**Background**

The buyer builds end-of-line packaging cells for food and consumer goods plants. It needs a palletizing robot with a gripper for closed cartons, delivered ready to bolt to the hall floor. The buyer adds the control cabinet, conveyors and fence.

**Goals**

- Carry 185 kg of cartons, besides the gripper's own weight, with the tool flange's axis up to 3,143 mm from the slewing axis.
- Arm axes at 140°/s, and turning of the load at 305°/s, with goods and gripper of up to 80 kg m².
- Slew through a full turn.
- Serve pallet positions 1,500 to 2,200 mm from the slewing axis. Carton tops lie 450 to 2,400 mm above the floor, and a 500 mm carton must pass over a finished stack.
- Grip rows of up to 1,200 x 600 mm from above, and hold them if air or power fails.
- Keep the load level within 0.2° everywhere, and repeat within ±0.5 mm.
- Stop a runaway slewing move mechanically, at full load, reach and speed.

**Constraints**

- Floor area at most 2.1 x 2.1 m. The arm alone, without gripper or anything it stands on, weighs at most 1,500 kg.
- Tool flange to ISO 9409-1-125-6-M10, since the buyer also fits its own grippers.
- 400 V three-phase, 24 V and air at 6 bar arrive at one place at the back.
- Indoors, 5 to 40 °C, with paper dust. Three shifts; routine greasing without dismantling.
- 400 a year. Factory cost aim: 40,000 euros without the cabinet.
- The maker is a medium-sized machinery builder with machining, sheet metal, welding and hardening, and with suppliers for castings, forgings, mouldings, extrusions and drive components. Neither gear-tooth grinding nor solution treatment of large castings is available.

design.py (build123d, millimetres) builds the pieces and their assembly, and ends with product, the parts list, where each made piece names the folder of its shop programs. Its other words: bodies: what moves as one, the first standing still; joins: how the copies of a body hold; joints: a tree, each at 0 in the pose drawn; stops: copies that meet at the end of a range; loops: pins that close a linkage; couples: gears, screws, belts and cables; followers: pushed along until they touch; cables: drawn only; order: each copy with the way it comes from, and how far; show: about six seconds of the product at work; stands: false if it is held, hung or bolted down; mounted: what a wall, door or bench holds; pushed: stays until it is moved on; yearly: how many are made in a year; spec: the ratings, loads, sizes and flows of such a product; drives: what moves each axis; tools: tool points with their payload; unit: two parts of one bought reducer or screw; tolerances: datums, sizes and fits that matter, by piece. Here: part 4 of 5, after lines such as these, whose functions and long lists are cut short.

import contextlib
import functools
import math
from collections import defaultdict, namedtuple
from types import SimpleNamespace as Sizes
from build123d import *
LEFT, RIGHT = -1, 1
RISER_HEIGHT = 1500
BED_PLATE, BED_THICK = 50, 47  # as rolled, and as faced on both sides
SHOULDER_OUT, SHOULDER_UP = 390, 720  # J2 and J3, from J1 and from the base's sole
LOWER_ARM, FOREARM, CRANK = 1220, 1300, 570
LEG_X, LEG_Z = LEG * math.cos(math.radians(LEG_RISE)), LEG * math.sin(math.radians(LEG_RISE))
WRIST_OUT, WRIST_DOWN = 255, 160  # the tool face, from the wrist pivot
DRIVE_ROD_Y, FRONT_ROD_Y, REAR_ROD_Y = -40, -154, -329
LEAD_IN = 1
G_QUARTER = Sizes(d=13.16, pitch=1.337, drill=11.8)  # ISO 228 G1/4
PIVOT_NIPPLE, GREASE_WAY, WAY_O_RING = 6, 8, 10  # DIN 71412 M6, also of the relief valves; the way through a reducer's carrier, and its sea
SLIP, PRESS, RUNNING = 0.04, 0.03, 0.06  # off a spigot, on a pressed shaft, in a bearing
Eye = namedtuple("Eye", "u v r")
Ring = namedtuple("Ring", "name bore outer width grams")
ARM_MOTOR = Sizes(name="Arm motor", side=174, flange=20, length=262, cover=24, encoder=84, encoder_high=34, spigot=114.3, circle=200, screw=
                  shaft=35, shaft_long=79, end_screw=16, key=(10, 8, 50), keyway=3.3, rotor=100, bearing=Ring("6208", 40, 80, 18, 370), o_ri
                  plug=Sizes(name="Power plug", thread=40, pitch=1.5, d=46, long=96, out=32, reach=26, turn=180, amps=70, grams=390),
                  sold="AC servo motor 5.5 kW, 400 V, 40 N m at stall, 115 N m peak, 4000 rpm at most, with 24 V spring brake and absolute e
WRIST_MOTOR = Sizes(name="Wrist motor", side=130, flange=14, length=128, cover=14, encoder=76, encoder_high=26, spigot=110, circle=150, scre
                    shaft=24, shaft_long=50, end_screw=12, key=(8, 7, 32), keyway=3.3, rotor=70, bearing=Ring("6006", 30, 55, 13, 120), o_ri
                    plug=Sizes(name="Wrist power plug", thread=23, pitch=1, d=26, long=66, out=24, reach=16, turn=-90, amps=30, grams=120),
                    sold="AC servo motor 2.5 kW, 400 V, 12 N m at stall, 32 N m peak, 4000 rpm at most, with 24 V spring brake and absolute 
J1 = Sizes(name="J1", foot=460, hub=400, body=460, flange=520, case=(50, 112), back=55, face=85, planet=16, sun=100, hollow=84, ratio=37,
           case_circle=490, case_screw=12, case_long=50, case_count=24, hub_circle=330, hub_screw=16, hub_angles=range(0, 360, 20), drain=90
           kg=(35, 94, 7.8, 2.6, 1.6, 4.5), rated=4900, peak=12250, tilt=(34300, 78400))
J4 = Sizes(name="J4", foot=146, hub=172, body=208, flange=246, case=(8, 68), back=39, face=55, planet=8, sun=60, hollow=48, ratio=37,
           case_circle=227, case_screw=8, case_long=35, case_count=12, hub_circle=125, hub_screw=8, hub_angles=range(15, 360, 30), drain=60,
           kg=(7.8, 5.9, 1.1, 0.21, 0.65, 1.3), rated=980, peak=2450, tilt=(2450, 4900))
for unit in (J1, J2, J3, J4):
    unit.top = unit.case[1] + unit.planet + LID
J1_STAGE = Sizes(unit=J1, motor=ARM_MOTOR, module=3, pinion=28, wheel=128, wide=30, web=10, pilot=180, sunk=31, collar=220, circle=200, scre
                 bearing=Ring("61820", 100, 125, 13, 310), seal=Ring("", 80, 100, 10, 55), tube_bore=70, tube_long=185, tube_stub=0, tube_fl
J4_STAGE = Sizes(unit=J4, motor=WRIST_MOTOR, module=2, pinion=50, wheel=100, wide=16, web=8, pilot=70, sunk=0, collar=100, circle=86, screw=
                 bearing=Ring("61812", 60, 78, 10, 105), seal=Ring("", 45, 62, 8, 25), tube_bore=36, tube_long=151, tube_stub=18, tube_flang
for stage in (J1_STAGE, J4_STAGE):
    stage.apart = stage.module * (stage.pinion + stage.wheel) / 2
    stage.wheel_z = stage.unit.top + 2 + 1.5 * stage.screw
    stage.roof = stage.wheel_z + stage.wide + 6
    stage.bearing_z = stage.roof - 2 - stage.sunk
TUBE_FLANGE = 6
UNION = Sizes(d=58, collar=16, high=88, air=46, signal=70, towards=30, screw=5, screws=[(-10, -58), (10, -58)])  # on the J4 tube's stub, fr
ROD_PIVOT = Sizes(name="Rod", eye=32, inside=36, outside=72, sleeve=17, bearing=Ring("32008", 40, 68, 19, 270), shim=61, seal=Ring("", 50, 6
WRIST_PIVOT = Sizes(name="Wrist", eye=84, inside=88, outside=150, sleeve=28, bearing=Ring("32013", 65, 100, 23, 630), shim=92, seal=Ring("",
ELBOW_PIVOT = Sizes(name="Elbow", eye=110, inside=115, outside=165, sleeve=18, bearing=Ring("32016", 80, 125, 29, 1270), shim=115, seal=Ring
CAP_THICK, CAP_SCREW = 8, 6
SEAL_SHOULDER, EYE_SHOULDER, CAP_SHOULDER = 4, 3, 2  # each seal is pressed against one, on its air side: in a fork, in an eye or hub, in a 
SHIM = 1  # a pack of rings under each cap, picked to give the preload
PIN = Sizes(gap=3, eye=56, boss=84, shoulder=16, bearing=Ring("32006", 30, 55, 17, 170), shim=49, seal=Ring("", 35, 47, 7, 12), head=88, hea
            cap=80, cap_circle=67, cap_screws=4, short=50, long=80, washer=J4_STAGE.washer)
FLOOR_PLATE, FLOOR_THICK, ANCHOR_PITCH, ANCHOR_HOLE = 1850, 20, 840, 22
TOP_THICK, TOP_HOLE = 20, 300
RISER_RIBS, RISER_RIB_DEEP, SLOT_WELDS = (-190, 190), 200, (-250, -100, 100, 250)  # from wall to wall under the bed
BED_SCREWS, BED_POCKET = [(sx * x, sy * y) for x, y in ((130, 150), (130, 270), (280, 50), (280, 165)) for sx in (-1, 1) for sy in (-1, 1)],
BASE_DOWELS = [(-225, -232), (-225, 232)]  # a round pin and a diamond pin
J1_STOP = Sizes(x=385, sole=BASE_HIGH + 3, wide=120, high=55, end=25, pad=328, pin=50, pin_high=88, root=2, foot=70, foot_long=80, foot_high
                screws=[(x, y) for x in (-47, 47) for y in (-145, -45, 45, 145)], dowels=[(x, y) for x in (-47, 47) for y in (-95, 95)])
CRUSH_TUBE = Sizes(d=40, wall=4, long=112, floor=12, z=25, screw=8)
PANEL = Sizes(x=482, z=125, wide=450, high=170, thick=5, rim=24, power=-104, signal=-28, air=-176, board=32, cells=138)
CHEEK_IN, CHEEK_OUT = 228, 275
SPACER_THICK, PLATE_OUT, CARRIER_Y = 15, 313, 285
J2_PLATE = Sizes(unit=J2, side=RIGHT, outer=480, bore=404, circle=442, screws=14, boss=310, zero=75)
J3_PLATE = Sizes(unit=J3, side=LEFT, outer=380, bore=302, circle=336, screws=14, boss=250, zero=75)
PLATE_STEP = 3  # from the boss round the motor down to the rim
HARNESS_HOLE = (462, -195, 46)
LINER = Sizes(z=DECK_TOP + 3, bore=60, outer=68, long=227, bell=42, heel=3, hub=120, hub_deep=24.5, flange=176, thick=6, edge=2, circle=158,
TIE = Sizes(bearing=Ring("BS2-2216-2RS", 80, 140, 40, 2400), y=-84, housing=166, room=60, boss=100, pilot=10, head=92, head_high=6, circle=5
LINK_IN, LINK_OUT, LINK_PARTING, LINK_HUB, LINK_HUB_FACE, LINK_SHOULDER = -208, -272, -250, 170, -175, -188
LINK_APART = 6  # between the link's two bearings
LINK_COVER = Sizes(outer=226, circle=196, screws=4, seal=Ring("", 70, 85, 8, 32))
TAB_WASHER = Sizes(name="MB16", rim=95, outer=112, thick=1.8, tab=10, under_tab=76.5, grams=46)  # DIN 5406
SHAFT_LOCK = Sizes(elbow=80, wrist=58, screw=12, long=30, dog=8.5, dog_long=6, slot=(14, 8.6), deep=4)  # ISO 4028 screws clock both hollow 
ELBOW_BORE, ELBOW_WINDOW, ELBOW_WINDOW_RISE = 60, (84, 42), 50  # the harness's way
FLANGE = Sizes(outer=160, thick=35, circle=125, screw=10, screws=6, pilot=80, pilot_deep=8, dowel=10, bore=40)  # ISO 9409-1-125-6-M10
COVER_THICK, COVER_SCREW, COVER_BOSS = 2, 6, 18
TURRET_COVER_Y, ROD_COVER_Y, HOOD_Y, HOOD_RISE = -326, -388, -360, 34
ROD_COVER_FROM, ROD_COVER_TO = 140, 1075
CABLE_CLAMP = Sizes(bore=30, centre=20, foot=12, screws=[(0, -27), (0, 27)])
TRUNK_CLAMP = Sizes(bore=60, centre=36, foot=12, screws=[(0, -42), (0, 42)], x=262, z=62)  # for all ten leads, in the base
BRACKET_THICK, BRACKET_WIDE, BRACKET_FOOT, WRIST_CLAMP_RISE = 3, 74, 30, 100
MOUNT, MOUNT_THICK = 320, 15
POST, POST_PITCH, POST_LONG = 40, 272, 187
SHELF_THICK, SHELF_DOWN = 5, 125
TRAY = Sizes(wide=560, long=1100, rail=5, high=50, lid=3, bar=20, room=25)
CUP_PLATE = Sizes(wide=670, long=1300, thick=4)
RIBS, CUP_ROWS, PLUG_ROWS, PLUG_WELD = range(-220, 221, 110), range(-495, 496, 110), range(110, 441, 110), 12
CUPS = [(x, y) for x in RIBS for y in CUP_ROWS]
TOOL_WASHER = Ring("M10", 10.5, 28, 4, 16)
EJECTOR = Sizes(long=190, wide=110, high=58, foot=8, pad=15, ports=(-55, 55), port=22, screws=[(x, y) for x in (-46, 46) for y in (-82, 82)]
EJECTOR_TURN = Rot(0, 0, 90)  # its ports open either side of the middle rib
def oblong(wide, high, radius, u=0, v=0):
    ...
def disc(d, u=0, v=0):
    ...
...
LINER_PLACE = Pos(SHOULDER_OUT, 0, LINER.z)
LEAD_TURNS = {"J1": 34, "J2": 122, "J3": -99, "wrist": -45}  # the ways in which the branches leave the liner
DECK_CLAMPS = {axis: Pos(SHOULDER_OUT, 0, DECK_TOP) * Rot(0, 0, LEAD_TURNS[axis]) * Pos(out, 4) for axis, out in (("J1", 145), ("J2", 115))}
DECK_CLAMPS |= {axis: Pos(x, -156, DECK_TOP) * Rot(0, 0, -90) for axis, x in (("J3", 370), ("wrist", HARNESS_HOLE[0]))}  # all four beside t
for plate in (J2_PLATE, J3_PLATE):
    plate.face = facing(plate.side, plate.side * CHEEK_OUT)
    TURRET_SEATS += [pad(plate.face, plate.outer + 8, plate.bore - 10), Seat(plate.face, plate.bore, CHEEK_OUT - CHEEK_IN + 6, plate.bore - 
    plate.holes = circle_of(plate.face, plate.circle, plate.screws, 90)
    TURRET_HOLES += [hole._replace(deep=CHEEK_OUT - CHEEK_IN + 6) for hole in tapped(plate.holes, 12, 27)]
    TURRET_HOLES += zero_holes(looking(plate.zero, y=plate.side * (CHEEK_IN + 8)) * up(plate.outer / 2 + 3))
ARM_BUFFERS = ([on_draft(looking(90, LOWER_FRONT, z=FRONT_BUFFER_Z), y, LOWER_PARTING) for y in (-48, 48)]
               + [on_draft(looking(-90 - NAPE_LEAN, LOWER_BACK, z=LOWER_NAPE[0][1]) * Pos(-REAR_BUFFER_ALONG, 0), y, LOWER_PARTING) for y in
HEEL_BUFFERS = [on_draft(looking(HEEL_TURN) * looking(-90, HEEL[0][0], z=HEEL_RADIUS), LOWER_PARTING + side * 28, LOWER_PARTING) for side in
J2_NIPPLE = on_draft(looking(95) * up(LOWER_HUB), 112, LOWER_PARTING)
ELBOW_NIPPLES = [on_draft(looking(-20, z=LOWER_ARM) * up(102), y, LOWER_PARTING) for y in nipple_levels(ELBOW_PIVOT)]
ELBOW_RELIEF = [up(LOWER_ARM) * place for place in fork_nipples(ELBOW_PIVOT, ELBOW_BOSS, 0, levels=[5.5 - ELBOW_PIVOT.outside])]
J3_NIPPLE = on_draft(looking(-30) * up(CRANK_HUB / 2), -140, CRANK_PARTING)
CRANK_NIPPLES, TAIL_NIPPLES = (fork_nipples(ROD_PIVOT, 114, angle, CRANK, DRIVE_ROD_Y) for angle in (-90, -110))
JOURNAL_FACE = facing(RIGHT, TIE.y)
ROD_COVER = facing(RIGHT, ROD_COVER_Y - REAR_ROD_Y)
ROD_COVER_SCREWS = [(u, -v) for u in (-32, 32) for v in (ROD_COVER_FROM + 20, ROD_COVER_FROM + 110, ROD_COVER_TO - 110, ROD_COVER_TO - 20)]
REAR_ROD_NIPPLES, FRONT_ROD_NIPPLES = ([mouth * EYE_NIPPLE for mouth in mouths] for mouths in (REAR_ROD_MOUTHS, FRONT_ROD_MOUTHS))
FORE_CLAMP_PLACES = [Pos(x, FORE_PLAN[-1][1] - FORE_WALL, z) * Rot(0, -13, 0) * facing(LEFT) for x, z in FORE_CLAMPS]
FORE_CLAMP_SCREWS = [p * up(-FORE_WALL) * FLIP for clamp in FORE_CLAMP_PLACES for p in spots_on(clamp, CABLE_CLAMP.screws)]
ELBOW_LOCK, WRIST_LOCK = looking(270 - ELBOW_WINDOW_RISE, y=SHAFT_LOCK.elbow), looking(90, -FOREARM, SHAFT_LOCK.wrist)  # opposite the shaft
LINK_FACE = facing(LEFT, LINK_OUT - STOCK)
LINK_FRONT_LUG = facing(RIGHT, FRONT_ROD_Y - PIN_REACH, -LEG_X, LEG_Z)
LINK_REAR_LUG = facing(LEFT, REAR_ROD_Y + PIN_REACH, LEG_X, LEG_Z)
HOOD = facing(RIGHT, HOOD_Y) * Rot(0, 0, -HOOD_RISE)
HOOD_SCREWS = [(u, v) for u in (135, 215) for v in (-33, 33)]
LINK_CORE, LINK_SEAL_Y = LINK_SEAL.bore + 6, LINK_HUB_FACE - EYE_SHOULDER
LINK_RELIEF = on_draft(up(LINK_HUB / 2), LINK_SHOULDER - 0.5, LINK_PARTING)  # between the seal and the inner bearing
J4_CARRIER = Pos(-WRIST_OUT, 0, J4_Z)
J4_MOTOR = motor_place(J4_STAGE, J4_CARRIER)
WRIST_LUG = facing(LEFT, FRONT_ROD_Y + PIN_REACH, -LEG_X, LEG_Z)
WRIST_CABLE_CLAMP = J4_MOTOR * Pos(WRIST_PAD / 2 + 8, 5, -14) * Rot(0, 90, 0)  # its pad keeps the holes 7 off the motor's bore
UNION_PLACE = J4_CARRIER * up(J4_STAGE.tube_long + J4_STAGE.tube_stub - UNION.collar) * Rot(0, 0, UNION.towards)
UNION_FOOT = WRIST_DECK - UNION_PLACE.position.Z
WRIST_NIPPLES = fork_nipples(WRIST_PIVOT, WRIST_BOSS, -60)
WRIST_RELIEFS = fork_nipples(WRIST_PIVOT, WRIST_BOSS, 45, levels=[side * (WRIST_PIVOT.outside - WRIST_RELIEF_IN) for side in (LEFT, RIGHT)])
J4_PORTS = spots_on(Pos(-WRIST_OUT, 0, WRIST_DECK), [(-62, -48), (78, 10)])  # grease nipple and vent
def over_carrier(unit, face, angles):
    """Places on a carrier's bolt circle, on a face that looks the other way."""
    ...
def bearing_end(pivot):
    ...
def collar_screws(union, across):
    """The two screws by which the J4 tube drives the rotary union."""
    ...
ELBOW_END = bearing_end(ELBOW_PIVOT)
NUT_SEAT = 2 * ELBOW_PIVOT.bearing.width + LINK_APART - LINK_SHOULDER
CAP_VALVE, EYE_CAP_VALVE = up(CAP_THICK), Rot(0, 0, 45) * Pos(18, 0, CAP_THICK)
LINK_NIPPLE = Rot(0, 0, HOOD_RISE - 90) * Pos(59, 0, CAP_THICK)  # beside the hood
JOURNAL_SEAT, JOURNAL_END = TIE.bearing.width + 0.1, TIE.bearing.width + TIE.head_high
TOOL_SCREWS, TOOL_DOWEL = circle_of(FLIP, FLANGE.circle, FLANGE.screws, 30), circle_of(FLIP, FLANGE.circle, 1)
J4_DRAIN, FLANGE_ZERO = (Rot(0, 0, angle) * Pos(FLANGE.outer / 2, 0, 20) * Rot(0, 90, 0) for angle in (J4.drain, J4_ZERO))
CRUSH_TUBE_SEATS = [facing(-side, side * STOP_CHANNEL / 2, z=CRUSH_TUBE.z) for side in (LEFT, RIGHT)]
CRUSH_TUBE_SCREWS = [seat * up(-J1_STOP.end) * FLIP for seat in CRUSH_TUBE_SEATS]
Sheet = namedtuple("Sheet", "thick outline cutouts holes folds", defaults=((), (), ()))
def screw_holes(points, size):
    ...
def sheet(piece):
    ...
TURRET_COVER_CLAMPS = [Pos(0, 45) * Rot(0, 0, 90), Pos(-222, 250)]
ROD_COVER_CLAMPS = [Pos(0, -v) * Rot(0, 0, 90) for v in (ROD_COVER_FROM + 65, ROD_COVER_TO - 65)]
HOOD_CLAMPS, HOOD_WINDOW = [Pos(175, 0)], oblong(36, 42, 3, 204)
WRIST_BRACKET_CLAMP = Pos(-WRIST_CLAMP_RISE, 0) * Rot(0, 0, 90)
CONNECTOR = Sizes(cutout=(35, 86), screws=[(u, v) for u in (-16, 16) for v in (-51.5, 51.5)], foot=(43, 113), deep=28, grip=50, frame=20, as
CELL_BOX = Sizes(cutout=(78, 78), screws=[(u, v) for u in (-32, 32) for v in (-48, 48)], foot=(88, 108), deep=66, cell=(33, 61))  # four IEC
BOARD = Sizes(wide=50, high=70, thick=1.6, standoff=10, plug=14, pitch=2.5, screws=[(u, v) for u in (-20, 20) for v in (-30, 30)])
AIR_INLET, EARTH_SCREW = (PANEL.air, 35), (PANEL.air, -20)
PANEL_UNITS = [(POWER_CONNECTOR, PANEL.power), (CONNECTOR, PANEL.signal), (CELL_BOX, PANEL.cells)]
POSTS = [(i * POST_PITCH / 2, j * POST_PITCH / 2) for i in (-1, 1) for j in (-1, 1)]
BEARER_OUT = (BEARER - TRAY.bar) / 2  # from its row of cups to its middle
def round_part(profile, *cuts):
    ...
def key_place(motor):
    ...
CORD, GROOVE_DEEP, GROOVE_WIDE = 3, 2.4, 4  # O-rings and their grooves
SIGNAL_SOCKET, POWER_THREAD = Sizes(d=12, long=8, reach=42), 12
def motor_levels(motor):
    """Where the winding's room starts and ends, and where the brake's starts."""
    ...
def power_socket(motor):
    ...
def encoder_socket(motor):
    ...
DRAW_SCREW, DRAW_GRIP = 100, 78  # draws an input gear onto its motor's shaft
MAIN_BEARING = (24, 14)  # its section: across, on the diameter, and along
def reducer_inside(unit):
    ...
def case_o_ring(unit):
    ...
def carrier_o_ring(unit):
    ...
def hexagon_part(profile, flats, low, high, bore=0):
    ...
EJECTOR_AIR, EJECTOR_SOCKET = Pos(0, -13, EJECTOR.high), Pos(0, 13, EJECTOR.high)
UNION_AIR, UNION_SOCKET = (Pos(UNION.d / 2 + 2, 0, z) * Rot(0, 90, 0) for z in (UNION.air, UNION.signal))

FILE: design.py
UNION_OUTLET, UNION_LEAD = (Pos(0, y, UNION.collar) * FLIP for y in (-6, 11))
UNION_PORTS = [Drilled(p, G_QUARTER.drill, 11, G_QUARTER.d, G_QUARTER.pitch, 10) for p in (UNION_AIR, UNION_OUTLET)]
UNION_SPINDLE, UNION_FLATS, TETHER = 30, UNION.d - 1, 1


def make_union_rotor():
    """Its collar sits on the tube; its air outlet and its lead point down the bore."""
    bore, roof = J4_STAGE.seal.bore + SLIP, UNION.collar + 16
    with BuildPart() as rotor:
        revolve(section([(bore, 0, LEAD_IN), (UNION.d, 0), (UNION.d, roof), (UNION_SPINDLE, roof), (UNION_SPINDLE, UNION.high - 6), (0, UNION.high - 6), (0, UNION.collar), (bore, UNION.collar)]), Axis.Z)
        machine(spot_faced(collar_screws(up(0), UNION_FLATS), 12, 2) + plain(collar_screws(up(0), UNION_FLATS), UNION.screw, 7) + UNION_PORTS[1:])
    return rotor.part


def make_union_stator():
    """It rides on the rotor; a spring-steel tether keeps it from turning."""
    low, out = UNION.collar + 16.5, -UNION.d / 2 - 16
    with BuildPart() as stator:
        revolve(section([(UNION_SPINDLE + RUNNING, low), (UNION.d, low), (UNION.d, UNION.high, 2), (0, UNION.high), (0, UNION.high - 5), (UNION_SPINDLE + RUNNING, UNION.high - 5)]), Axis.Z)
        add([prism(oblong(10, 26, 1, UNION.d / 2 - 3), low, UNION.high - 4, "z"), UNION_SOCKET * spun(tube(0, SIGNAL_SOCKET.d, -1, SIGNAL_SOCKET.long))])
        strip = [(-20, low), (-20, low + TETHER), (out - TETHER, low + TETHER), (out - TETHER, UNION_FOOT + TETHER), (out - 21, UNION_FOOT + TETHER), (out - 21, UNION_FOOT), (out, UNION_FOOT), (out, low)]
        add(prism([(y, z, 0) for y, z in strip], -16, 16, "x"))
        machine(UNION_PORTS[:1] + plain(spots_on(up(UNION_FOOT + TETHER), UNION.screws), UNION.screw, TETHER))
    return stator.part


def panel_foot(unit):
    return sheet(Sheet(4, oblong(*unit.foot, 4), screw_holes(unit.screws, 4)))


def make_connector(unit):
    wide, high = unit.cutout
    with BuildPart() as housing:
        add([panel_foot(unit), prism(oblong(wide + 4, high + 6, 4), 4, 29, "z"), prism(oblong(wide - 1, high - 2, 3), -unit.deep, 0, "z")])
        add(prism(oblong(unit.frame, high - 2, 3, unit.aside), -unit.grip, 0, "z"))  # the frame that grips the cables
        take(prism(oblong(wide - 2, high - 2, 2), 12, 29, "z"))
    return housing.part


CELL_SPOTS = [(u, v) for u in (-18, 18) for v in (-18, 18)]
CELL_LID_HOLE = tapped([up(4)], 4, 8)


def make_cell_box():
    with BuildPart() as box:
        add([panel_foot(CELL_BOX), prism(oblong(CELL_BOX.cutout[0] - 1, CELL_BOX.cutout[1] - 1, 4), 4 - CELL_BOX.deep, 0, "z")])
        take(*[prism(disc(CELL_BOX.cell[0] + 1.5, *at), 4 - CELL_BOX.cell[1] - 0.5, 4, "z") for at in CELL_SPOTS])
        machine(CELL_LID_HOLE)
    return box.part


def make_cell_lid():
    return sheet(Sheet(3, oblong(*CELL_BOX.cutout, 6), screw_holes([(0, 0)], 4)))


def make_cell():
    d, long = CELL_BOX.cell
    return round_part([(0, 0), (d, 0, 1), (d, long - 1.5, 1), (9, long - 1.5), (9, long + 0.5), (0, long + 0.5)])


def make_standoff():
    return hexagon_part(tube(0, 5, 0, BOARD.standoff), 5.5, 0, BOARD.standoff, 3)


EARTH_WASHER = Ring("M5", 5.3, 10, 0.6, 0.3)  # DIN 6798 A, as pressed flat
LUG_TOP = EARTH_WASHER.width + 1


def make_earth_lug():
    return sheet(Sheet(1, [Eye(0, 0, 5), Eye(16, 0, 3)], screw_holes([(0, 0)], 5)))


CLAMP_NUTS, TRUNK_NUTS = (tapped(spots_on(FLIP, clamp.screws), COVER_SCREW, clamp.foot) for clamp in (CABLE_CLAMP, TRUNK_CLAMP))


def cable_clamp(holes, size=CABLE_CLAMP):
    with BuildPart() as clamp:
        add([prism(oblong(16, size.bore + 38, 4), 0, size.foot, "z"), prism(oblong(size.bore + 10, size.bore + 6, 10, v=size.centre + 1), -8, 8, "x")])
        take(prism(disc(size.bore, 0, size.centre), -9, 9, "x"))
        machine(holes)
    return clamp.part


def make_trunk_clamp():
    return cable_clamp(TRUNK_NUTS, TRUNK_CLAMP)


def make_harness_clamp():
    return cable_clamp(plain(spots_on(FLIP, CABLE_CLAMP.screws), COVER_SCREW, CABLE_CLAMP.foot))


def make_cover_clamp():
    return cable_clamp(CLAMP_NUTS)


# ================================================================ where each copy lies, in the order of assembly
# Cap screws are of class 12.9 and sunk ones of 10.9; all but the earth screws are set with threadlocker, as are the buffers' studs and the elbow's lock screw.
SOLE = up(RISER_HEIGHT + BED_THICK)
SHOULDER = SOLE * Pos(-SHOULDER_OUT, 0, SHOULDER_UP)
ELBOW = SHOULDER * up(LOWER_ARM)
WRIST = ELBOW * Pos(-FOREARM, 0, 0)
TOOL = WRIST * Pos(-WRIST_OUT, 0, -WRIST_DOWN)
CRANK_END, TAIL_END = (frame * Pos(CRANK, DRIVE_ROD_Y, 0) for frame in (SHOULDER, ELBOW))
REAR_ROD = SHOULDER * Pos(LEG_X, REAR_ROD_Y, LEG_Z)
FRONT_ROD = ELBOW * Pos(-LEG_X, FRONT_ROD_Y, LEG_Z) * Rot(0, -90, 0)
ABOVE, BELOW = [0, 0, 1], [0, 0, -1]

PLACES, BODIES, JOINS, ORDER, STEPS = defaultdict(list), defaultdict(list), [], [], []
STEPS.append(ORDER)


def lay(piece, body, places):
    """Enters copies of a piece, and gives their names."""
    places = places if isinstance(places, list) else [places]
    names = [f"{piece}-{len(PLACES[piece]) + k + 1}" for k in range(len(places))]
    PLACES[piece] += places
    BODIES[body] += names
    return names


def step(names, way, travel):
    STEPS[-1].append({"put": names, "from": way, "travel": travel} if STEPS[-1] else {"put": names})


def put(piece, body, places, travel=80, way=None, **joins):
    """One step: the copies come in along their own z, or from the way given. press=[...] and weld=[...] name what they are joined to."""
    names = lay(piece, body, places)
    step(names, way or way_of(PLACES[piece][-1]), travel)
    JOINS.extend([name, other, kind] for kind, others in joins.items() for name in names for other in others)
    return names


@contextlib.contextmanager
def bench(name, way, travel):
    """What is built aside, and goes in as one."""
    STEPS.append([])
    yield
    steps = STEPS.pop()
    STEPS[-1] += [{"group": name, "steps": steps}, {"put": [f"@{name}"], "from": way, "travel": travel}]


def screws(body, places, size, long, flush=False):
    put(f"Screw M{size}x{long}", body, [p * up(-size * flush) for p in places], long + size + 4)


def sunk_screws(body, places, size):
    put(f"Sunk screw M{size}", body, places, 24)


def o_ring(bore, body, place, way):
    put(f"O ring {bore}", body, place, 70, way)


def face_o_ring(bore, body, face):
    o_ring(bore, body, face * up(GROOVE_DEEP - CORD / 2), way_of(face * FLIP))


def taper_bearing(name, cup_body, cone_body, back, way, travel=70):
    step(lay(f"{name} bearing cup", cup_body, back) + lay(f"{name} bearing cone", cone_body, back), way, travel)


def grease(body, frame, nipple, vent=None):
    """Grease goes in at the reducer's inner end, and drives the old through the discs and the carrier to the drain plug at its other end."""
    put("Grease nipple", body, frame * nipple, 12)
    if vent:
        put("Drain plug", body, frame * vent, 14)


def pivot_nipples(body, frame, places):
    for place in places:
        put("Pivot nipple", body, frame * place, 12)


def relief_valves(body, frame, places):
    """Each bearing room has one beyond its bearings, seen from the nipple: the old grease leaves there, and the seals bear 0.35 bar."""
    for place in places:
        put("Relief valve", body, frame * place, 8)


def lock_screw(pivot, way, travel):
    put(f"{pivot.name} lock screw", "forearm", ELBOW * way * up(pivot.bearing.bore / 2 - SHAFT_LOCK.deep + SHAFT_LOCK.dog_long), travel)


def earth(place, long):
    """The serrated washer bites into bare metal."""
    put("Earth washer", "base", place, 10)
    put("Earth lug", "base", place * up(EARTH_WASHER.width), 10)
    screws("base", [place * up(LUG_TOP)], 5, long)


def under_turret(piece, places, drop):
    """Into the base: in from each side, and down."""
    for side in (LEFT, RIGHT):
        STEPS[-1].append({"put": lay(piece, "base", [SOLE * p for p in places if p.position.Y * side > 0]), "path": [[0, 0, drop], [0, 400 * side, 0]]})


def fit_reducer(unit, place, case_body, carrier_body, input_gear=()):
    inside, name, way = reducer_inside(unit), f"{unit.name} reducer", carrier_spots(unit, place)[0]
    inner = place * Rot(0, 0, inside.first)
    case, carrier = lay(f"{name} case", case_body, place), lay(f"{name} carrier", carrier_body, place)
    step(case + carrier + list(input_gear)
         + lay(f"{name} main bearing", carrier_body, [place * up(inside.low - MAIN_BEARING[1]), place * up(inside.high)])
         + lay(f"{name} disc", carrier_body, [inner * up(inside.low + 1), inner * up((inside.low + inside.high + 1) / 2)])
         + lay(f"{name} crankshaft", carrier_body, circle_of(inner, inside.circle, 3)), ABOVE, 0)
    o_ring(case_o_ring(unit), case_body, place * up(unit.face + 4 + GROOVE_WIDE / 2), way_of(place))
    face_o_ring(carrier_o_ring(unit), carrier_body, place)
    face_o_ring(WAY_O_RING, carrier_body, way)


def fit_under_carrier(piece, body, place, unit, carrier, travel):
    """What a hollow reducer stands on. Its diamond pin is pressed in on the bench, with the lands along the bolt circle, so no press force passes the reducer's bearings."""
    with bench(f"pinned {piece.lower()}", BELOW, travel):
        copy = put(piece, body, place)
        put("Diamond pin 10x22", body, carrier_spots(unit, carrier)[1], 20, press=copy)
    return copy


MOTORS = {}


def fit_motor(axis, motor, body, place, colours="", turn=0, stage=None):
    """turn: where the shaft's key points."""
    rotor, shaft, name = f"{axis} rotor", place * Rot(0, 0, turn), motor.name
    with bench(f"{axis} motor", way_of(place), 240):
        housing, turning = lay(f"{name} housing", body, place), lay(f"{name} rotor", rotor, shaft)
        stator = lay(f"{name} stator", body, place)
        step(housing + stator + turning + lay(f"{name} brake", body, place) + lay(f"{name} bearing", body, [place * up(4), place * up(motor_levels(motor)[1])])
             + lay(f"{colours or name} cover", body, place) + lay(f"{colours or name} encoder", body, place), ABOVE, 0)
        put(f"{name} key", rotor, shaft * key_place(motor), 12)
        face_o_ring(motor.o_ring, body, place)
        if stage:
            end = shaft * up(stage.wheel_z - stage.pad - 2)
            put(f"{axis} pinion", rotor, end, 90, BELOW)
            put(f"Washer {stage.washer.name}", rotor, end * FLIP, 10)
            screws(rotor, [end * FLIP * up(stage.washer.width)], motor.end_screw, 35)
        else:
            put(f"{axis} reducer input gear", rotor, shaft * up(CARRIER_Y - PLATE_OUT) * FLIP, 90, way_of(place * FLIP))
            screws(rotor, [shaft * FLIP * up(motor.shaft_long + DRAW_GRIP)], motor.end_screw, DRAW_SCREW)
    screws(body, circle_of(place * up(motor.flange), motor.circle, 4, 45), motor.screw, motor.screw_long)
    power, encoder = place * power_socket(motor), place * encoder_socket(motor)
    put(motor.plug.name, body, power, 16)
    put("Signal plug", body, encoder, 12)
    MOTORS[axis] = Sizes(by=stator + turning, power=power * up(motor.plug.long), encoder=encoder * up(SIGNAL_SOCKET.reach))


def fit_hollow_axis(stage, place, case_body, carrier_body):
    """Into the gear case from below: bearing, and the reducer with its centre gear and cable tube. The seal goes in from above."""
    unit, wheel = stage.unit, f"{stage.unit.name} centre gear"
    housing, outer_ring = BODIES[case_body][:1], lay(f"{unit.name} gear bearing outer ring", case_body, place * up(stage.bearing_z))
    step(outer_ring + lay(f"{unit.name} gear bearing inner ring", wheel, place * up(stage.bearing_z)), BELOW, 160)
    JOINS.append([*outer_ring, *housing, "press"])
    with bench(f"{unit.name} reducer", BELOW, 260):
        fit_reducer(unit, place, case_body, carrier_body, lay(f"{unit.name} reducer input gear", wheel, place * Rot(0, 0, stage.towards)))
        gear_place = place * Rot(0, 0, stage.towards) * up(stage.wheel_z)
        put(wheel, wheel, gear_place)
        screws(wheel, circle_of(gear_place * up(stage.web), stage.circle, 6), stage.screw, 2 * stage.web)
        put(f"{unit.name} cable tube", carrier_body, place, stage.tube_long + stage.tube_stub + 10, BELOW)
        sunk_screws(carrier_body, circle_of(place * up(-TUBE_FLANGE) * FLIP, stage.tube_circle, 4), 5)
    screws(case_body, case_screws(unit, place * up(unit.back) * FLIP), unit.case_screw, unit.case_long)
    put(f"{unit.name} tube seal", case_body, place * up(stage.tube_long - 4.5) * FLIP, 30, ABOVE, press=housing)


def mesh_turn(stage):
    """A gap of the pinion faces the centre gear's tooth."""
    return stage.towards + 180 + 180 / stage.pinion

def fit_shoulder(plate, link, colours=""):
    unit, face = plate.unit, SHOULDER * plate.face
    place, outside = face * up(CARRIER_Y - CHEEK_OUT) * FLIP, face * up(PLATE_OUT - CHEEK_OUT)
    with bench(f"{unit.name} reducer", way_of(face), 220):
        fit_reducer(unit, place, link, "turret")
    screws(link, case_screws(unit, place * up(unit.back) * FLIP), unit.case_screw, unit.case_long)
    put(f"{unit.name} spacer ring", "turret", face)
    put(f"{unit.name} motor plate", "turret", face)
    screws("turret", circle_of(outside * up(-PLATE_STEP), plate.circle, plate.screws, 90), 12, 45, flush=True)
    screws("turret", over_carrier(unit, outside, unit.hub_angles), unit.hub_screw, 35, flush=True)
    put("Drain plug", "turret", over_carrier(unit, outside, [unit.drain]), 14)
    fit_motor(unit.name, ARM_MOTOR, "turret", outside * Rot(0, 0, 90 * plate.side), colours, -90 * plate.side)


def fit_cheek(pivot, out, eye_body, fork_body, sleeve=True):
    """Sleeve, seal and bearing in one cheek of a fork; out stands in the middle of the eye."""
    if sleeve:
        put(f"{pivot.name} sleeve", eye_body, out * up(pivot.eye), 170)
    put(f"{pivot.name} seal", fork_body, out * up(pivot.inside + SEAL_SHOULDER), 170, press=BODIES[fork_body][:1])
    taper_bearing(pivot.name, fork_body, eye_body, out * up(bearing_end(pivot)) * FLIP, way_of(out), 170)


def fit_sealed_cap(piece, seal, body, face):
    with bench(piece.lower(), way_of(face), 140):
        put(seal, body, face * up(CAP_THICK - CAP_SHOULDER) * FLIP, 35, press=put(piece, body, face))


def fit_cap(piece, pivot, out, body, seal="", valve=False):
    face = out * up(pivot.outside)
    put(f"{pivot.name} shim", body, out * up(bearing_end(pivot)), 140)
    if seal:
        fit_sealed_cap(piece, seal, body, face)
    else:
        put(piece, body, face, 140)
    sunk_screws(body, circle_of(face * up(CAP_THICK), pivot.circle, pivot.screws), CAP_SCREW)
    if valve:
        relief_valves(body, face, [CAP_VALVE])


def fit_fork_pivot(pivot, middle, eye_body, fork_body, hollow=False):
    shaft = put(f"{pivot.name} shaft", eye_body, middle * facing(RIGHT) * Rot(0, 0, -90), 2 * pivot.outside + 5, press=BODIES[eye_body][:1])
    if hollow:
        put(f"{pivot.name} end cover", eye_body, middle * facing(RIGHT, -bearing_end(pivot)), 25, [0, LEFT, 0], press=shaft)
    for side in (LEFT, RIGHT):
        cap, seal = ("retainer", f"{pivot.name} end seal") if hollow and side == RIGHT else ("cap", "")
        fit_cheek(pivot, middle * facing(side), eye_body, fork_body, sleeve=side == LEFT)
        fit_cap(f"{pivot.name} {cap}", pivot, middle * facing(side), fork_body, seal, valve=not hollow)


def fit_pin(face, lug, lug_body, rod_body):
    """The pin goes through its lug into the rod's eye; two bearings are clamped on it, and the cap preloads them through its shims."""
    end, mouth = PIN.shoulder + 2 * PIN.bearing.width, face * up(PIN.gap + PIN.eye)
    put("Long pin" if lug == PIN.long else "Short pin", lug_body, face, lug + end + 5, way_of(face * FLIP))
    sunk_screws(lug_body, circle_of(face * up(-lug - CAP_THICK) * FLIP, PIN.head_circle, PIN.head_screws), CAP_SCREW)
    put("Pin seal", rod_body, face * up(PIN.gap + EYE_SHOULDER), 60, press=BODIES[rod_body][:1])
    for back in (face * up(PIN.shoulder), face * up(end) * FLIP):
        taper_bearing("Pin", rod_body, lug_body, back, way_of(face), 50)
    put("Washer M12", lug_body, face * up(end), 20)
    put("Bolt M12x25", lug_body, face * up(end + PIN.washer.width), 40)
    put("Pin shim", rod_body, face * up(end), 25)
    put("Eye cap", rod_body, mouth, 20)
    sunk_screws(rod_body, circle_of(mouth * up(CAP_THICK), PIN.cap_circle, PIN.cap_screws), 5)
    relief_valves(rod_body, mouth, [EYE_CAP_VALVE])


def fit_harness_clamp(body, place):
    put("Harness clamp", body, place, 30)
    screws(body, spots_on(place * up(CABLE_CLAMP.foot), CABLE_CLAMP.screws), COVER_SCREW, 20)


def fit_cover(piece, body, place, points, clamps):
    with bench(piece.lower(), way_of(place * FLIP), 100):
        put(piece, body, place)
        put("Cover clamp", body, [place * clamp * up(COVER_THICK) for clamp in clamps])
        screws(body, [p * FLIP for clamp in clamps for p in spots_on(place * clamp, CABLE_CLAMP.screws)], COVER_SCREW, 12)
    screws(body, [p * FLIP for p in spots_on(place, points)], COVER_SCREW, 12)


def fit_bracket(piece, body, place, clamp_piece, clamp, points, way):
    with bench(piece.lower(), way, 220):
        put(piece, body, place)
        put(clamp_piece, body, place * clamp * up(BRACKET_THICK))
        screws(body, [p * FLIP for p in spots_on(place * clamp, points)], COVER_SCREW, 12)


# ---- riser, with fillet, seam and slot welds (MAG). Its bed is machined loose, and levelled on a film of chocking resin; its screws are drawn when that has set.
floor_plate = put("Riser floor plate", "base", up(0))
shells = put("Riser shell", "base", up(FLOOR_THICK), weld=floor_plate)
shells = shells + put("Riser shell", "base", up(FLOOR_THICK) * Rot(0, 0, 180), 100, [0, -1, 0], weld=floor_plate + shells)
riser_ribs = put("Riser rib", "base", [Pos(x - TOP_THICK / 2, 0, RISER_HEIGHT - TOP_THICK - RISER_RIB_DEEP / 2) * Plane.YZ.location for x in RISER_RIBS], 220, ABOVE, weld=shells)
put("Riser top", "base", up(RISER_HEIGHT - TOP_THICK), weld=shells + riser_ribs)
riser_bed = put("Riser bed", "base", up(RISER_HEIGHT))
screws("base", spots_on(SOLE * up(-BED_POCKET[1]), BED_SCREWS), 20, 45)
for piece, pin in zip(("Dowel 16x40", "Diamond pin"), spots_on(SOLE * up(-20), BASE_DOWELS)):
    put(piece, "base", pin, 30, press=riser_bed)

# ---- J1: built on the upturned turret, turned over, and lifted on by the eyebolts
with bench("swivel", ABOVE, 100):
    put("Turret", "turret", SHOULDER)
    fit_hollow_axis(J1_STAGE, SHOULDER * J1_CARRIER, "turret", "base")
    base_copy = fit_under_carrier("Base", "base", SOLE, J1, SHOULDER * J1_CARRIER, 100)
    screws("base", [SOLE * p for p in J1_HUB_SEATS], J1.hub_screw, 60)
    earth(SOLE * BASE_EARTH, 10)
    fit_bracket("Base cable bracket", "base", SOLE * BASE_BRACKET, "Trunk clamp", up(0), TRUNK_CLAMP.screws, BELOW)
    screws("base", [SOLE * seat * up(BRACKET_THICK) for seat in BASE_BRACKET_SEATS], COVER_SCREW, 12)
    put("Drain plug", "base", SOLE * J1_DRAIN, 14)
    under_turret("Eyebolt", EYEBOLTS, 35)
under_turret("Screw M20x60", BASE_BOLT_SEATS, 70)
put("J1 stop pin", "J1 stop pin", SOLE * J1_STOP_PLACE)
with bench("J1 stop", ABOVE, 100):
    put("J1 stop block", "base", SOLE * J1_STOP_PLACE)
    for tube_seat, tube_screw in zip(CRUSH_TUBE_SEATS, CRUSH_TUBE_SCREWS):
        put("J1 crush tube", "base", SOLE * J1_STOP_PLACE * tube_seat, 60, BELOW)
        screws("base", [SOLE * J1_STOP_PLACE * tube_screw], CRUSH_TUBE.screw, 35)
screws("base", spots_on(SOLE * J1_STOP_PLACE * up(J1_STOP.high), J1_STOP.screws), 12, 70, flush=True)
put("Dowel 16x40", "base", spots_on(SOLE * J1_STOP_PLACE * up(-20), J1_STOP.dowels), J1_STOP.high + 30, press=base_copy)  # through the block, with a drift
grease("turret", SHOULDER, *J1_PORTS)
fit_motor("J1", ARM_MOTOR, "turret", SHOULDER * J1_MOTOR, turn=mesh_turn(J1_STAGE), stage=J1_STAGE)
put("Buffer", "turret", [SHOULDER * p for p in NOSE_BUFFERS], 30)
put("Buffer", "turret", SHOULDER * DECK_BUFFER, 30)
put("J1 cable liner", "turret", SHOULDER * LINER_PLACE, LINER.long + 10)
sunk_screws("turret", circle_of(SHOULDER * LINER_PLACE * up(LINER.thick), LINER.circle, LINER.screws), 5)
for deck_clamp in DECK_CLAMPS.values():
    fit_harness_clamp("turret", SHOULDER * deck_clamp)

# ---- connector panel
PANEL_OUTSIDE, PANEL_INSIDE = SOLE * PANEL_PLACE * up(PANEL.thick), SOLE * PANEL_PLACE
BOARD_PLACE = PANEL_INSIDE * Pos(PANEL.board, 0) * FLIP * up(BOARD.standoff)
with bench("panel", way_of(PANEL_OUTSIDE), 90):
    put("Connector panel", "base", PANEL_INSIDE)
    for piece, (panel_unit, across) in zip(("Power connector", "Signal connector", "Cell box"), PANEL_UNITS):
        put(piece, "base", PANEL_OUTSIDE * Pos(across, 0))
        screws("base", spots_on(PANEL_OUTSIDE * Pos(across, 0, 4), panel_unit.screws), 4, 8)
    put("Cell", "base", spots_on(PANEL_OUTSIDE * Pos(PANEL.cells, 0, 3.5 - CELL_BOX.cell[1]), CELL_SPOTS))
    put("Cell box lid", "base", PANEL_OUTSIDE * Pos(PANEL.cells, 0, 4))
    screws("base", [PANEL_OUTSIDE * Pos(PANEL.cells, 0, 7)], 4, 8)
    put("Air inlet", "base", PANEL_OUTSIDE * Pos(*AIR_INLET))
    put("Air inlet nut", "base", PANEL_INSIDE * Pos(*AIR_INLET) * FLIP, 30)
    earth(PANEL_INSIDE * Pos(*EARTH_SCREW) * FLIP, 8)
    put("Standoff", "base", spots_on(BOARD_PLACE * up(-BOARD.standoff), BOARD.screws), 10)
    screws("base", spots_on(PANEL_OUTSIDE * Pos(PANEL.board, 0), BOARD.screws), 3, 10)
    put("Backup board", "base", BOARD_PLACE)
    screws("base", spots_on(BOARD_PLACE * up(BOARD.thick), BOARD.screws), 3, 6)
screws("base", spots_on(PANEL_OUTSIDE, PANEL_SCREWS), COVER_SCREW, 12)

# ---- J2 and J3
with bench("lower arm", [0.4, 0, 1], 600):
    put("Lower arm", "lower arm", SHOULDER)
    for heel in HEEL_BUFFERS:
        put("Buffer", "lower arm", SHOULDER * heel, 30)
    with bench("crank", [0, LEFT, 0], 320):
        put("Crank", "crank", SHOULDER)
        with bench("crank journal", [0, RIGHT, 0], 30):
            journal = put("Crank journal", "crank", SHOULDER * JOURNAL_FACE)
            inner_ring = lay("Crank bearing inner ring", "crank", SHOULDER * JOURNAL_FACE)
            step(inner_ring + lay("Crank bearing outer ring", "lower arm", SHOULDER * JOURNAL_FACE), [0, LEFT, 0], 60)
            JOINS.append([*inner_ring, *journal, "press"])
        screws("crank", circle_of(SHOULDER * JOURNAL_FACE * up(JOURNAL_END), TIE.circle, TIE.screws), TIE.screw, TIE.screw_long)
fit_shoulder(J2_PLATE, "lower arm")
fit_shoulder(J3_PLATE, "crank", "J3 motor")
grease("lower arm", SHOULDER, J2_NIPPLE)
grease("crank", SHOULDER, J3_NIPPLE)
put("Buffer", "lower arm", [SHOULDER * p for p in ARM_BUFFERS[:2]], 30)
put("Low buffer", "lower arm", [SHOULDER * p for p in ARM_BUFFERS[2:]], 30)

# ---- elbow: the nut clamps the forearm, the sleeves and all four cones on the hollow shaft, with 20 kN; the right cap is shimmed after that
ELBOW_LEFT, ELBOW_RIGHT = ELBOW * facing(LEFT), ELBOW * facing(RIGHT)
ON_ELBOW_SHAFT, LINK_MIDDLE = ELBOW_LEFT * Rot(0, 0, 90 - ELBOW_WINDOW_RISE), ELBOW_LEFT * up(ELBOW_PIVOT.bearing.width - LINK_SHOULDER)
put("Forearm", "forearm", ELBOW, 260)
ORDER.append({"put": lay("Cover clamp", "forearm", [ELBOW * p for p in FORE_CLAMP_PLACES]), "path": [[0, -50, 0], [0, 0, 200]]})  # in by the windows
screws("forearm", [ELBOW * p for p in FORE_CLAMP_SCREWS], COVER_SCREW, 20)
for elbow_side in (ELBOW_LEFT, ELBOW_RIGHT):
    fit_cheek(ELBOW_PIVOT, elbow_side, "forearm", "lower arm")
elbow_shaft = put("Elbow shaft", "forearm", ON_ELBOW_SHAFT, 460, way_of(ELBOW_RIGHT))
fit_cap("Elbow retainer", ELBOW_PIVOT, ELBOW_LEFT, "lower arm", "Link seal")
put("Link sleeve", "forearm", ELBOW_LEFT * up(ELBOW_END), 140)
elbow_link = put("Elbow link", "elbow link", ELBOW, 140, way_of(ELBOW_LEFT))
put("Link seal", "elbow link", ELBOW_LEFT * up(-LINK_SEAL_Y), 140, press=elbow_link)
put("Link spacer", "elbow link", ELBOW_LEFT * up(-LINK_SHOULDER), 120)
# The link's bearings stand back to back, since the rods tilt it. The nut's force passes through the cone spacer, whose shims set their preload.
taper_bearing("Elbow", "elbow link", "forearm", LINK_MIDDLE * FLIP, way_of(ELBOW_LEFT), 120)
put("Cup spacer", "elbow link", LINK_MIDDLE, 120)
put("Cone spacer", "forearm", LINK_MIDDLE, 120)
put("Cone shim", "forearm", LINK_MIDDLE * up(LINK_APART - SHIM), 120)
taper_bearing("Elbow", "elbow link", "forearm", LINK_MIDDLE * up(LINK_APART), way_of(ELBOW_LEFT), 120)
put("Link spacer", "elbow link", ELBOW_LEFT * up(NUT_SEAT) * FLIP, 120, way_of(ELBOW_LEFT))
put("Cup shim", "elbow link", ELBOW_LEFT * up(NUT_SEAT), 50)
put("Tab washer", "forearm", ON_ELBOW_SHAFT * up(NUT_SEAT), 50)
put("Elbow nut", "forearm", ON_ELBOW_SHAFT * up(NUT_SEAT + TAB_WASHER.thick), 50)
lock_screw(ELBOW_PIVOT, ELBOW_LOCK, 90)  # it lies loose in its slot while the nut is drawn, and is tightened now
put("Elbow end cover", "forearm", ELBOW_LEFT * up(-ELBOW_END - 5), 25, way_of(ELBOW_RIGHT), press=elbow_shaft)
fit_cap("Elbow cap", ELBOW_PIVOT, ELBOW_RIGHT, "lower arm", valve=True)
fit_sealed_cap("Link cap", "Link cap seal", "elbow link", ELBOW * LINK_FACE)
sunk_screws("elbow link", circle_of(ELBOW * LINK_FACE * up(CAP_THICK), LINK_COVER.circle, LINK_COVER.screws), CAP_SCREW)
relief_valves("lower arm", SHOULDER, ELBOW_RELIEF)
relief_valves("elbow link", ELBOW, [LINK_RELIEF])
pivot_nipples("lower arm", SHOULDER, ELBOW_NIPPLES)
pivot_nipples("elbow link", ELBOW * LINK_FACE, [LINK_NIPPLE])

# ---- drive rod
put("Drive rod", "drive rod", CRANK_END, 200, [1, 0, 0])
fit_fork_pivot(ROD_PIVOT, CRANK_END, "drive rod", "crank")
fit_fork_pivot(ROD_PIVOT, TAIL_END, "drive rod", "forearm")
pivot_nipples("crank", SHOULDER, CRANK_NIPPLES)
pivot_nipples("forearm", ELBOW, TAIL_NIPPLES)

# ---- wrist and J4
ON_UNION = WRIST * UNION_PLACE
with bench("wrist", [-1, 0, 0], 200):
    put("Wrist housing", "wrist", WRIST)
    fit_hollow_axis(J4_STAGE, WRIST * J4_CARRIER, "wrist", "tool")
    tool_flange = fit_under_carrier("Tool flange", "tool", TOOL, J4, WRIST * J4_CARRIER, 20)
    screws("tool", circle_of(TOOL * FLIP, J4.hub_circle, J4.hub_angles), J4.hub_screw, 40, flush=True)
    put("Drain plug", "tool", TOOL * J4_DRAIN, 14)
    grease("wrist", WRIST, *J4_PORTS)
    with bench("rotary union", ABOVE, 60):
        step(lay("Rotary union rotor", "tool", ON_UNION) + lay("Rotary union stator", "wrist", ON_UNION), ABOVE, 0)
        put("Air fitting", "tool", ON_UNION * UNION_OUTLET, 40)
    for collar_screw in collar_screws(ON_UNION, UNION_FLATS):
        screws("tool", [collar_screw], UNION.screw, 10)
    screws("wrist", spots_on(ON_UNION * up(UNION_FOOT + TETHER), UNION.screws), UNION.screw, 10)
    put("Air fitting", "wrist", ON_UNION * UNION_AIR, 20)
    put("Signal plug", "wrist", ON_UNION * UNION_SOCKET, 12)
    fit_motor("J4", WRIST_MOTOR, "wrist", WRIST * J4_MOTOR * Rot(0, 0, 180), turn=mesh_turn(J4_STAGE) - 180, stage=J4_STAGE)
fit_fork_pivot(WRIST_PIVOT, WRIST, "forearm", "wrist", hollow=True)
lock_screw(WRIST_PIVOT, WRIST_LOCK, 38)
relief_valves("wrist", WRIST, WRIST_RELIEFS)
pivot_nipples("wrist", WRIST, WRIST_NIPPLES)

# ---- levelling rods and cable covers
put("Rear rod", "rear rod", REAR_ROD, 100, [0, -1, 0])
fit_pin(SHOULDER * TURRET_LUG, PIN.long, "turret", "rear rod")
fit_pin(ELBOW * LINK_REAR_LUG, PIN.long, "elbow link", "rear rod")
put("Front rod", "front rod", FRONT_ROD, 150, ABOVE)
fit_pin(ELBOW * LINK_FRONT_LUG, PIN.long, "elbow link", "front rod")
fit_pin(WRIST * WRIST_LUG, PIN.short, "wrist", "front rod")
pivot_nipples("rear rod", REAR_ROD, REAR_ROD_NIPPLES)
pivot_nipples("front rod", FRONT_ROD, FRONT_ROD_NIPPLES)
fit_harness_clamp("turret", SHOULDER * J1_CABLE_CLAMP)
fit_bracket("Wrist cable bracket", "wrist", WRIST * WRIST_CABLE_CLAMP, "Cover clamp", WRIST_BRACKET_CLAMP, CABLE_CLAMP.screws, ABOVE)
screws("wrist", spots_on(WRIST * WRIST_CABLE_CLAMP * up(BRACKET_THICK), CABLE_CLAMP.screws), COVER_SCREW, 12)
fit_harness_clamp("turret", SHOULDER * J2_CABLE_CLAMP)
fit_cover("Turret cable cover", "turret", SHOULDER * TURRET_COVER, TURRET_COVER_SCREWS, TURRET_COVER_CLAMPS)
fit_cover("Rod cable cover", "rear rod", REAR_ROD * ROD_COVER, ROD_COVER_SCREWS, ROD_COVER_CLAMPS)
fit_cover("Elbow hood", "elbow link", ELBOW * HOOD, HOOD_SCREWS, HOOD_CLAMPS)

# ---- vacuum tool, welded tight (TIG)
TRAY_FLOOR = TOOL * up(-MOUNT_THICK - POST_LONG - TRAY.room)
PAD_TOP = TRAY_FLOOR * up(TRAY.room + TRAY.lid + EJECTOR.pad) * EJECTOR_TURN
put("Dowel 10x20", "tool", TOOL * Pos(FLANGE.circle / 2, 0, -8), 20, BELOW, press=tool_flange)
put("Pilot bush", "tool", TOOL, 20, BELOW)
put("Tool mount", "tool", TOOL * up(-MOUNT_THICK), 30, BELOW)
put("Washer M10", "tool", [TOOL * p * up(MOUNT_THICK) for p in TOOL_SCREWS], 10)
screws("tool", [TOOL * p * up(MOUNT_THICK + TOOL_WASHER.width) for p in TOOL_SCREWS], FLANGE.screw, 35)

with bench("vacuum tool", BELOW, 60):
    cup_plate = put("Tool cup plate", "tool", TRAY_FLOOR * up(-CUP_PLATE.thick))
    rails = put("Tool side rail", "tool", [TRAY_FLOOR * Pos(s * (TRAY.wide - TRAY.rail) / 2, 0, TRAY.high / 2) * Rot(0, 0, 90) for s in (-1, 1)], weld=cup_plate)
    rails = rails + put("Tool end rail", "tool", [TRAY_FLOOR * Pos(0, s * (TRAY.long - TRAY.rail) / 2, TRAY.high / 2) for s in (-1, 1)], weld=cup_plate + rails)
    ribs = put("Tool rib", "tool", [TRAY_FLOOR * Pos(x, 0, TRAY.room / 2) * Rot(0, 0, 90) for x in RIBS[::2]], weld=cup_plate + rails[2:])
    bearers = put("Tool bearer", "tool", [TRAY_FLOOR * Pos(s * (RIBS[-2] + BEARER_OUT), 0, TRAY.room / 2) * Rot(0, 0, 90 * s) for s in (-1, 1)], weld=cup_plate + rails[2:])
    tool_lid = put("Tool lid", "tool", TRAY_FLOOR * up(TRAY.room), weld=rails + ribs + bearers)
    put("Ejector pad", "tool", PAD_TOP * up(-EJECTOR.pad), weld=tool_lid)
    with bench("tool stand", ABOVE, 60):
        brace = put("Tool brace", "tool", TOOL * up(-SHELF_DOWN))  # halfway up the posts, where they hardly bend
        put("Tool post", "tool", spots_on(TRAY_FLOOR * up(TRAY.room), POSTS), 130, weld=brace)
    put("Washer M12", "tool", spots_on(TRAY_FLOOR * FLIP, POSTS), 10)
    screws("tool", spots_on(TRAY_FLOOR * FLIP * up(PIN.washer.width), POSTS), 12, 55)
    for port in EJECTOR.ports:
        o_ring(EJECTOR.port + 8, "tool", PAD_TOP * Pos(0, port, GROOVE_DEEP - CORD / 2), ABOVE)
    put("Ejector", "tool", PAD_TOP, 200)
    screws("tool", spots_on(PAD_TOP * up(EJECTOR.foot), EJECTOR.screws), 6, 16)
    put("Air fitting", "tool", PAD_TOP * EJECTOR_AIR, 20)
    put("Signal plug", "tool", PAD_TOP * EJECTOR_SOCKET, 12)
    for cup in spots_on(TRAY_FLOOR * up(-CUP_PLATE.thick), CUPS):  # with thread sealant
        put("Suction cup", "tool", cup, 15, BELOW, press=put("Cup stem", "tool", cup, 15, BELOW))  # stretched over the stem's barb, which is drawn plain
put("Washer M12", "tool", spots_on(TOOL, POSTS), 10)
screws("tool", spots_on(TOOL * up(PIN.washer.width), POSTS), 12, 40)


# ================================================================ harness
def run(body, frame, points, radius):
    """Points and headings along straights that are joined by bends; a fourth number gives a corner a radius of its own."""
    spots = [(frame * Pos(*p[:3])).position for p in points]
    ways = [(b - a).normalized() for a, b in zip(spots, spots[1:])]
    through = [(body, spots[0], ways[0])]
    for point, corner, before, after in zip(points[1:], spots[1:], ways, ways[1:]):
        reach = (*point, radius)[3] * math.tan(math.radians(before.get_angle(after)) / 2)
        through += [(body, corner - before * reach, before), (body, corner + after * reach, after)]
    return through + [(body, spots[-1], ways[-1])]


def beside(through, offset):
    """The same way for another cable of the bundle."""
    offset, shifted, last = Vector(offset), [], through[0][2]
    for body, spot, way in through:
        if last.cross(way).length > 1e-6:
            offset = offset.rotate(Axis((0, 0, 0), last.cross(way)), last.get_angle(way))
        shifted.append((body, spot + offset, way))
        last = way
    return shifted


def seen_from(frame, place, out=0):
    return tuple((frame.inverse() * place * up(out)).position)


def from_panel(across, high, slot, d):
    """From the back of the panel through the trunk clamp, and up to its slot in the liner."""
    x, z, low = PANEL.x + PANEL.thick - (24 if across == PANEL.air else CONNECTOR.grip), PANEL.z + high, TRUNK_CLAMP.z + slot.X
    joins = [(TRUNK_CLAMP.x + 80, -56, PANEL.z), (TRUNK_CLAMP.x + 30, slot.Y, low)] if across == PANEL.air else [(TRUNK_CLAMP.x + 50, slot.Y, low)]
    return run("base", SOLE, [(x, across, z), (x - 2.2 * d, across, z), *joins, (slot.X, slot.Y, low, TRUNK_BEND - slot.X), (slot.X, slot.Y, 200)], 3.2 * d)


def over_bell(branch, out, aside=0):
    """Up through the liner at a distance from its axis, and over its bell mouth: three points, from the shoulder."""
    bend, way = LINER.bore / 2 + LINER.bell - out, LINER_PLACE * Rot(0, 0, LEAD_TURNS[branch]) * Pos(0, aside, LINER.thick - LINER.bell)
    return [tuple((way * Pos(out, 0, -10)).position), (*(way * Pos(out, 0, bend)).position, bend), tuple((way * Pos(102, 0, bend)).position)]


def motor_cable(axis, across, high, side, way):
    """side: 0 for the power cable; the encoder's lies to its left or right, in the liner and in the deck's clamp."""
    d, plug, connector = (8, MOTORS[axis].encoder, PANEL.signal) if side else (16, MOTORS[axis].power, PANEL.power)
    rise = over_bell(axis, PAIR_OUT, side * PAIR_PITCH)
    return (from_panel(connector + across, high, Vector(rise[0]) - LINER_PLACE.position, d)
            + run("turret", SHOULDER, [*rise, *way, seen_from(SHOULDER, plug, 62), seen_from(SHOULDER, plug)], 3.2 * d))


def loop(start, corners, end, held):
    """A free loop between two covers, from the shoulder; so many of its points go with the first."""
    through = run(end[0], SHOULDER, [tuple(start[1] - SHOULDER.position), *corners, tuple(end[1] - SHOULDER.position)], LOOP_BEND)
    return [(start[0], spot, way) for _, spot, way in through[:held]] + through[held:]


def cable(d, finish, through):
    return {"d": d, "finish": finish, "through": [[body, [round(v, 2) for v in spot], [round(v, 4) for v in way]] for body, spot, way in through]}


PAIR_OUT, PAIR_PITCH, BUNDLE_OUT, BUNDLE_PITCH = 21, 12.5, 15.8, 6.3
TRUNK_BEND, STILL_BEND, PIVOT_BEND, LOOP_BEND = 80, 48, 96, 112
UNDER_HOOD = COVER_THICK + CABLE_CLAMP.centre
UNDER_TURRET_COVER, UNDER_ROD_COVER = TURRET_COVER_Y + UNDER_HOOD, ROD_COVER_Y + UNDER_HOOD
on_turret = run("turret", SHOULDER, over_bell("wrist", BUNDLE_OUT)
                + [(HARNESS_HOLE[0], y, z) for y, z in ((-174, -212.5), (-222, HARNESS_HOLE[1]), (UNDER_TURRET_COVER, HARNESS_HOLE[1]), (UNDER_TURRET_COVER, 22))], STILL_BEND)
on_rod = run("rear rod", SHOULDER, [(LEG_X, UNDER_ROD_COVER, LEG_Z + z) for z in (ROD_COVER_FROM - 2, ROD_COVER_TO + 2)], STILL_BEND)
on_link = run("elbow link", ELBOW * HOOD, [(238, 0, UNDER_HOOD), (-4, 0, UNDER_HOOD), (-2, 0, 125)], PIVOT_BEND)
lower_loop = loop(on_turret[-1], [(HARNESS_HOLE[0], UNDER_TURRET_COVER, 68), (486, -410, 185), (482, -410, 290), (LEG_X, UNDER_ROD_COVER, 385)], on_rod[0], 5)
upper_loop = loop(on_rod[-1], [(LEG_X, UNDER_ROD_COVER, 1372), (LEG_X, -414, 1520), (272, -385, 1520), seen_from(SHOULDER, ELBOW * HOOD * Pos(284, 0, UNDER_HOOD))], on_link[0], 4)
window_way = Vector(-math.cos(math.radians(ELBOW_WINDOW_RISE)), 0, math.sin(math.radians(ELBOW_WINDOW_RISE)))
past_clamps = [seen_from(up(0), clamp * Pos(along, 0), CABLE_CLAMP.centre) for clamp, along in zip(FORE_CLAMP_PLACES, (120, -40))]
in_forearm = run("forearm", ELBOW, [(0, -90, 0), (0, 16, 0), tuple(window_way * 240 + (0, 16, 0)), *past_clamps, (-1175, -24, 0), (-FOREARM, -24, 0), (-FOREARM, 78, 0)], PIVOT_BEND)
clamp_x, _, clamp_z = seen_from(up(0), WRIST_CABLE_CLAMP * WRIST_BRACKET_CLAMP, BRACKET_THICK + CABLE_CLAMP.centre)
on_wrist = run("wrist", WRIST, [(0, 158, 0), (0, 260, 0), (clamp_x, 260, clamp_z), (clamp_x, 140, clamp_z)], PIVOT_BEND)
BUNDLE = on_turret + lower_loop[1:-1] + on_rod + upper_loop[1:-1] + on_link + in_forearm + on_wrist
through_elbow, through_wrist = on_link[-1:] + in_forearm[:4], in_forearm[-4:] + on_wrist[:2]  # braided sleeves keep the leads off the shafts' windows


def wrist_cable(d, across, high, lane, parts_at, way, plug):
    """One of the four in the bundle. It parts from the others at a y on the wrist, and ends at the J4 motor or at the rotary union."""
    along = beside(BUNDLE, (Vector(lane) * BUNDLE_PITCH).rotate(Axis.Z, LEAD_TURNS["wrist"]))
    x, y, z = along[-1][1] - WRIST.position
    return (from_panel(across, high, along[0][1] - SOLE.position, d) + along
            + run("wrist", WRIST, [(x, y, z), (x, parts_at, z), *way, seen_from(WRIST, plug, 3.6 * d), seen_from(WRIST, plug)], 3.3 * d)[1:])


def tool_lead(start, end):
    """From the union's rotor down the J4 tube to the ejector. All three turn together."""
    x, y, _ = seen_from(TOOL, start)
    return [("tool", place.position, Vector(BELOW)) for place in (start, TOOL * Pos(x, y, -MOUNT_THICK), end)]


def panel_lead(*points):
    return run("base", PANEL_INSIDE, points, 15)


# Supplies, all from the controller's cabinet, whose two-channel stop circuit cuts the amplifiers and lets the brakes close:
#   400 V three-phase from one amplifier an axis, through the power connector (70 A): 19 A, and 57 A for under a second, to each of the J1, J2 and J3 motors
#     (16 mm cables, 4 x 4 mm2, 70 A plugs); 7 A and 19 A to the J4 motor (12 mm cable, 4 x 1.5 mm2, 30 A plug). The amplifiers trip on overcurrent and overload.
#   Earth, through the power connector: a core to each motor, and a 6 mm2 wire each to screws of their own on the panel and on the base.
#   24 V, 1.5 A from each amplifier's brake output to its brake: a pair in the same cable.
#   5 V, 0.3 A and the serial line to each encoder, through the signal connector (8 mm cables).
#   6 V, 0.2 mA from four D cells, through the backup board and the signal connector, to the encoders while the robot is off.
#   24 V, 1 A, outputs for two supply and two blow-off valves, and two vacuum switch inputs, through the signal connector and the union's slip ring to the ejector (8 mm cables).
#   Air at 6 bar from the panel's inlet, through the rotary union, to the ejector (12 mm tubes).
BLACK, GREY_SLEEVE, BLUE, GREEN = "black rubber", "#8c9296 plastic", "#2f7fd0 plastic", "#5aa02c plastic"
TERMINALS, BASE_LUG = PANEL.thick - CONNECTOR.deep, seen_from(PANEL_INSIDE, SOLE * BASE_EARTH * Pos(16, 0, LUG_TOP))
CELL_LEADS = [(BOARD.pitch / 2, "#c0281e plastic"), (-BOARD.pitch / 2, BLACK)]
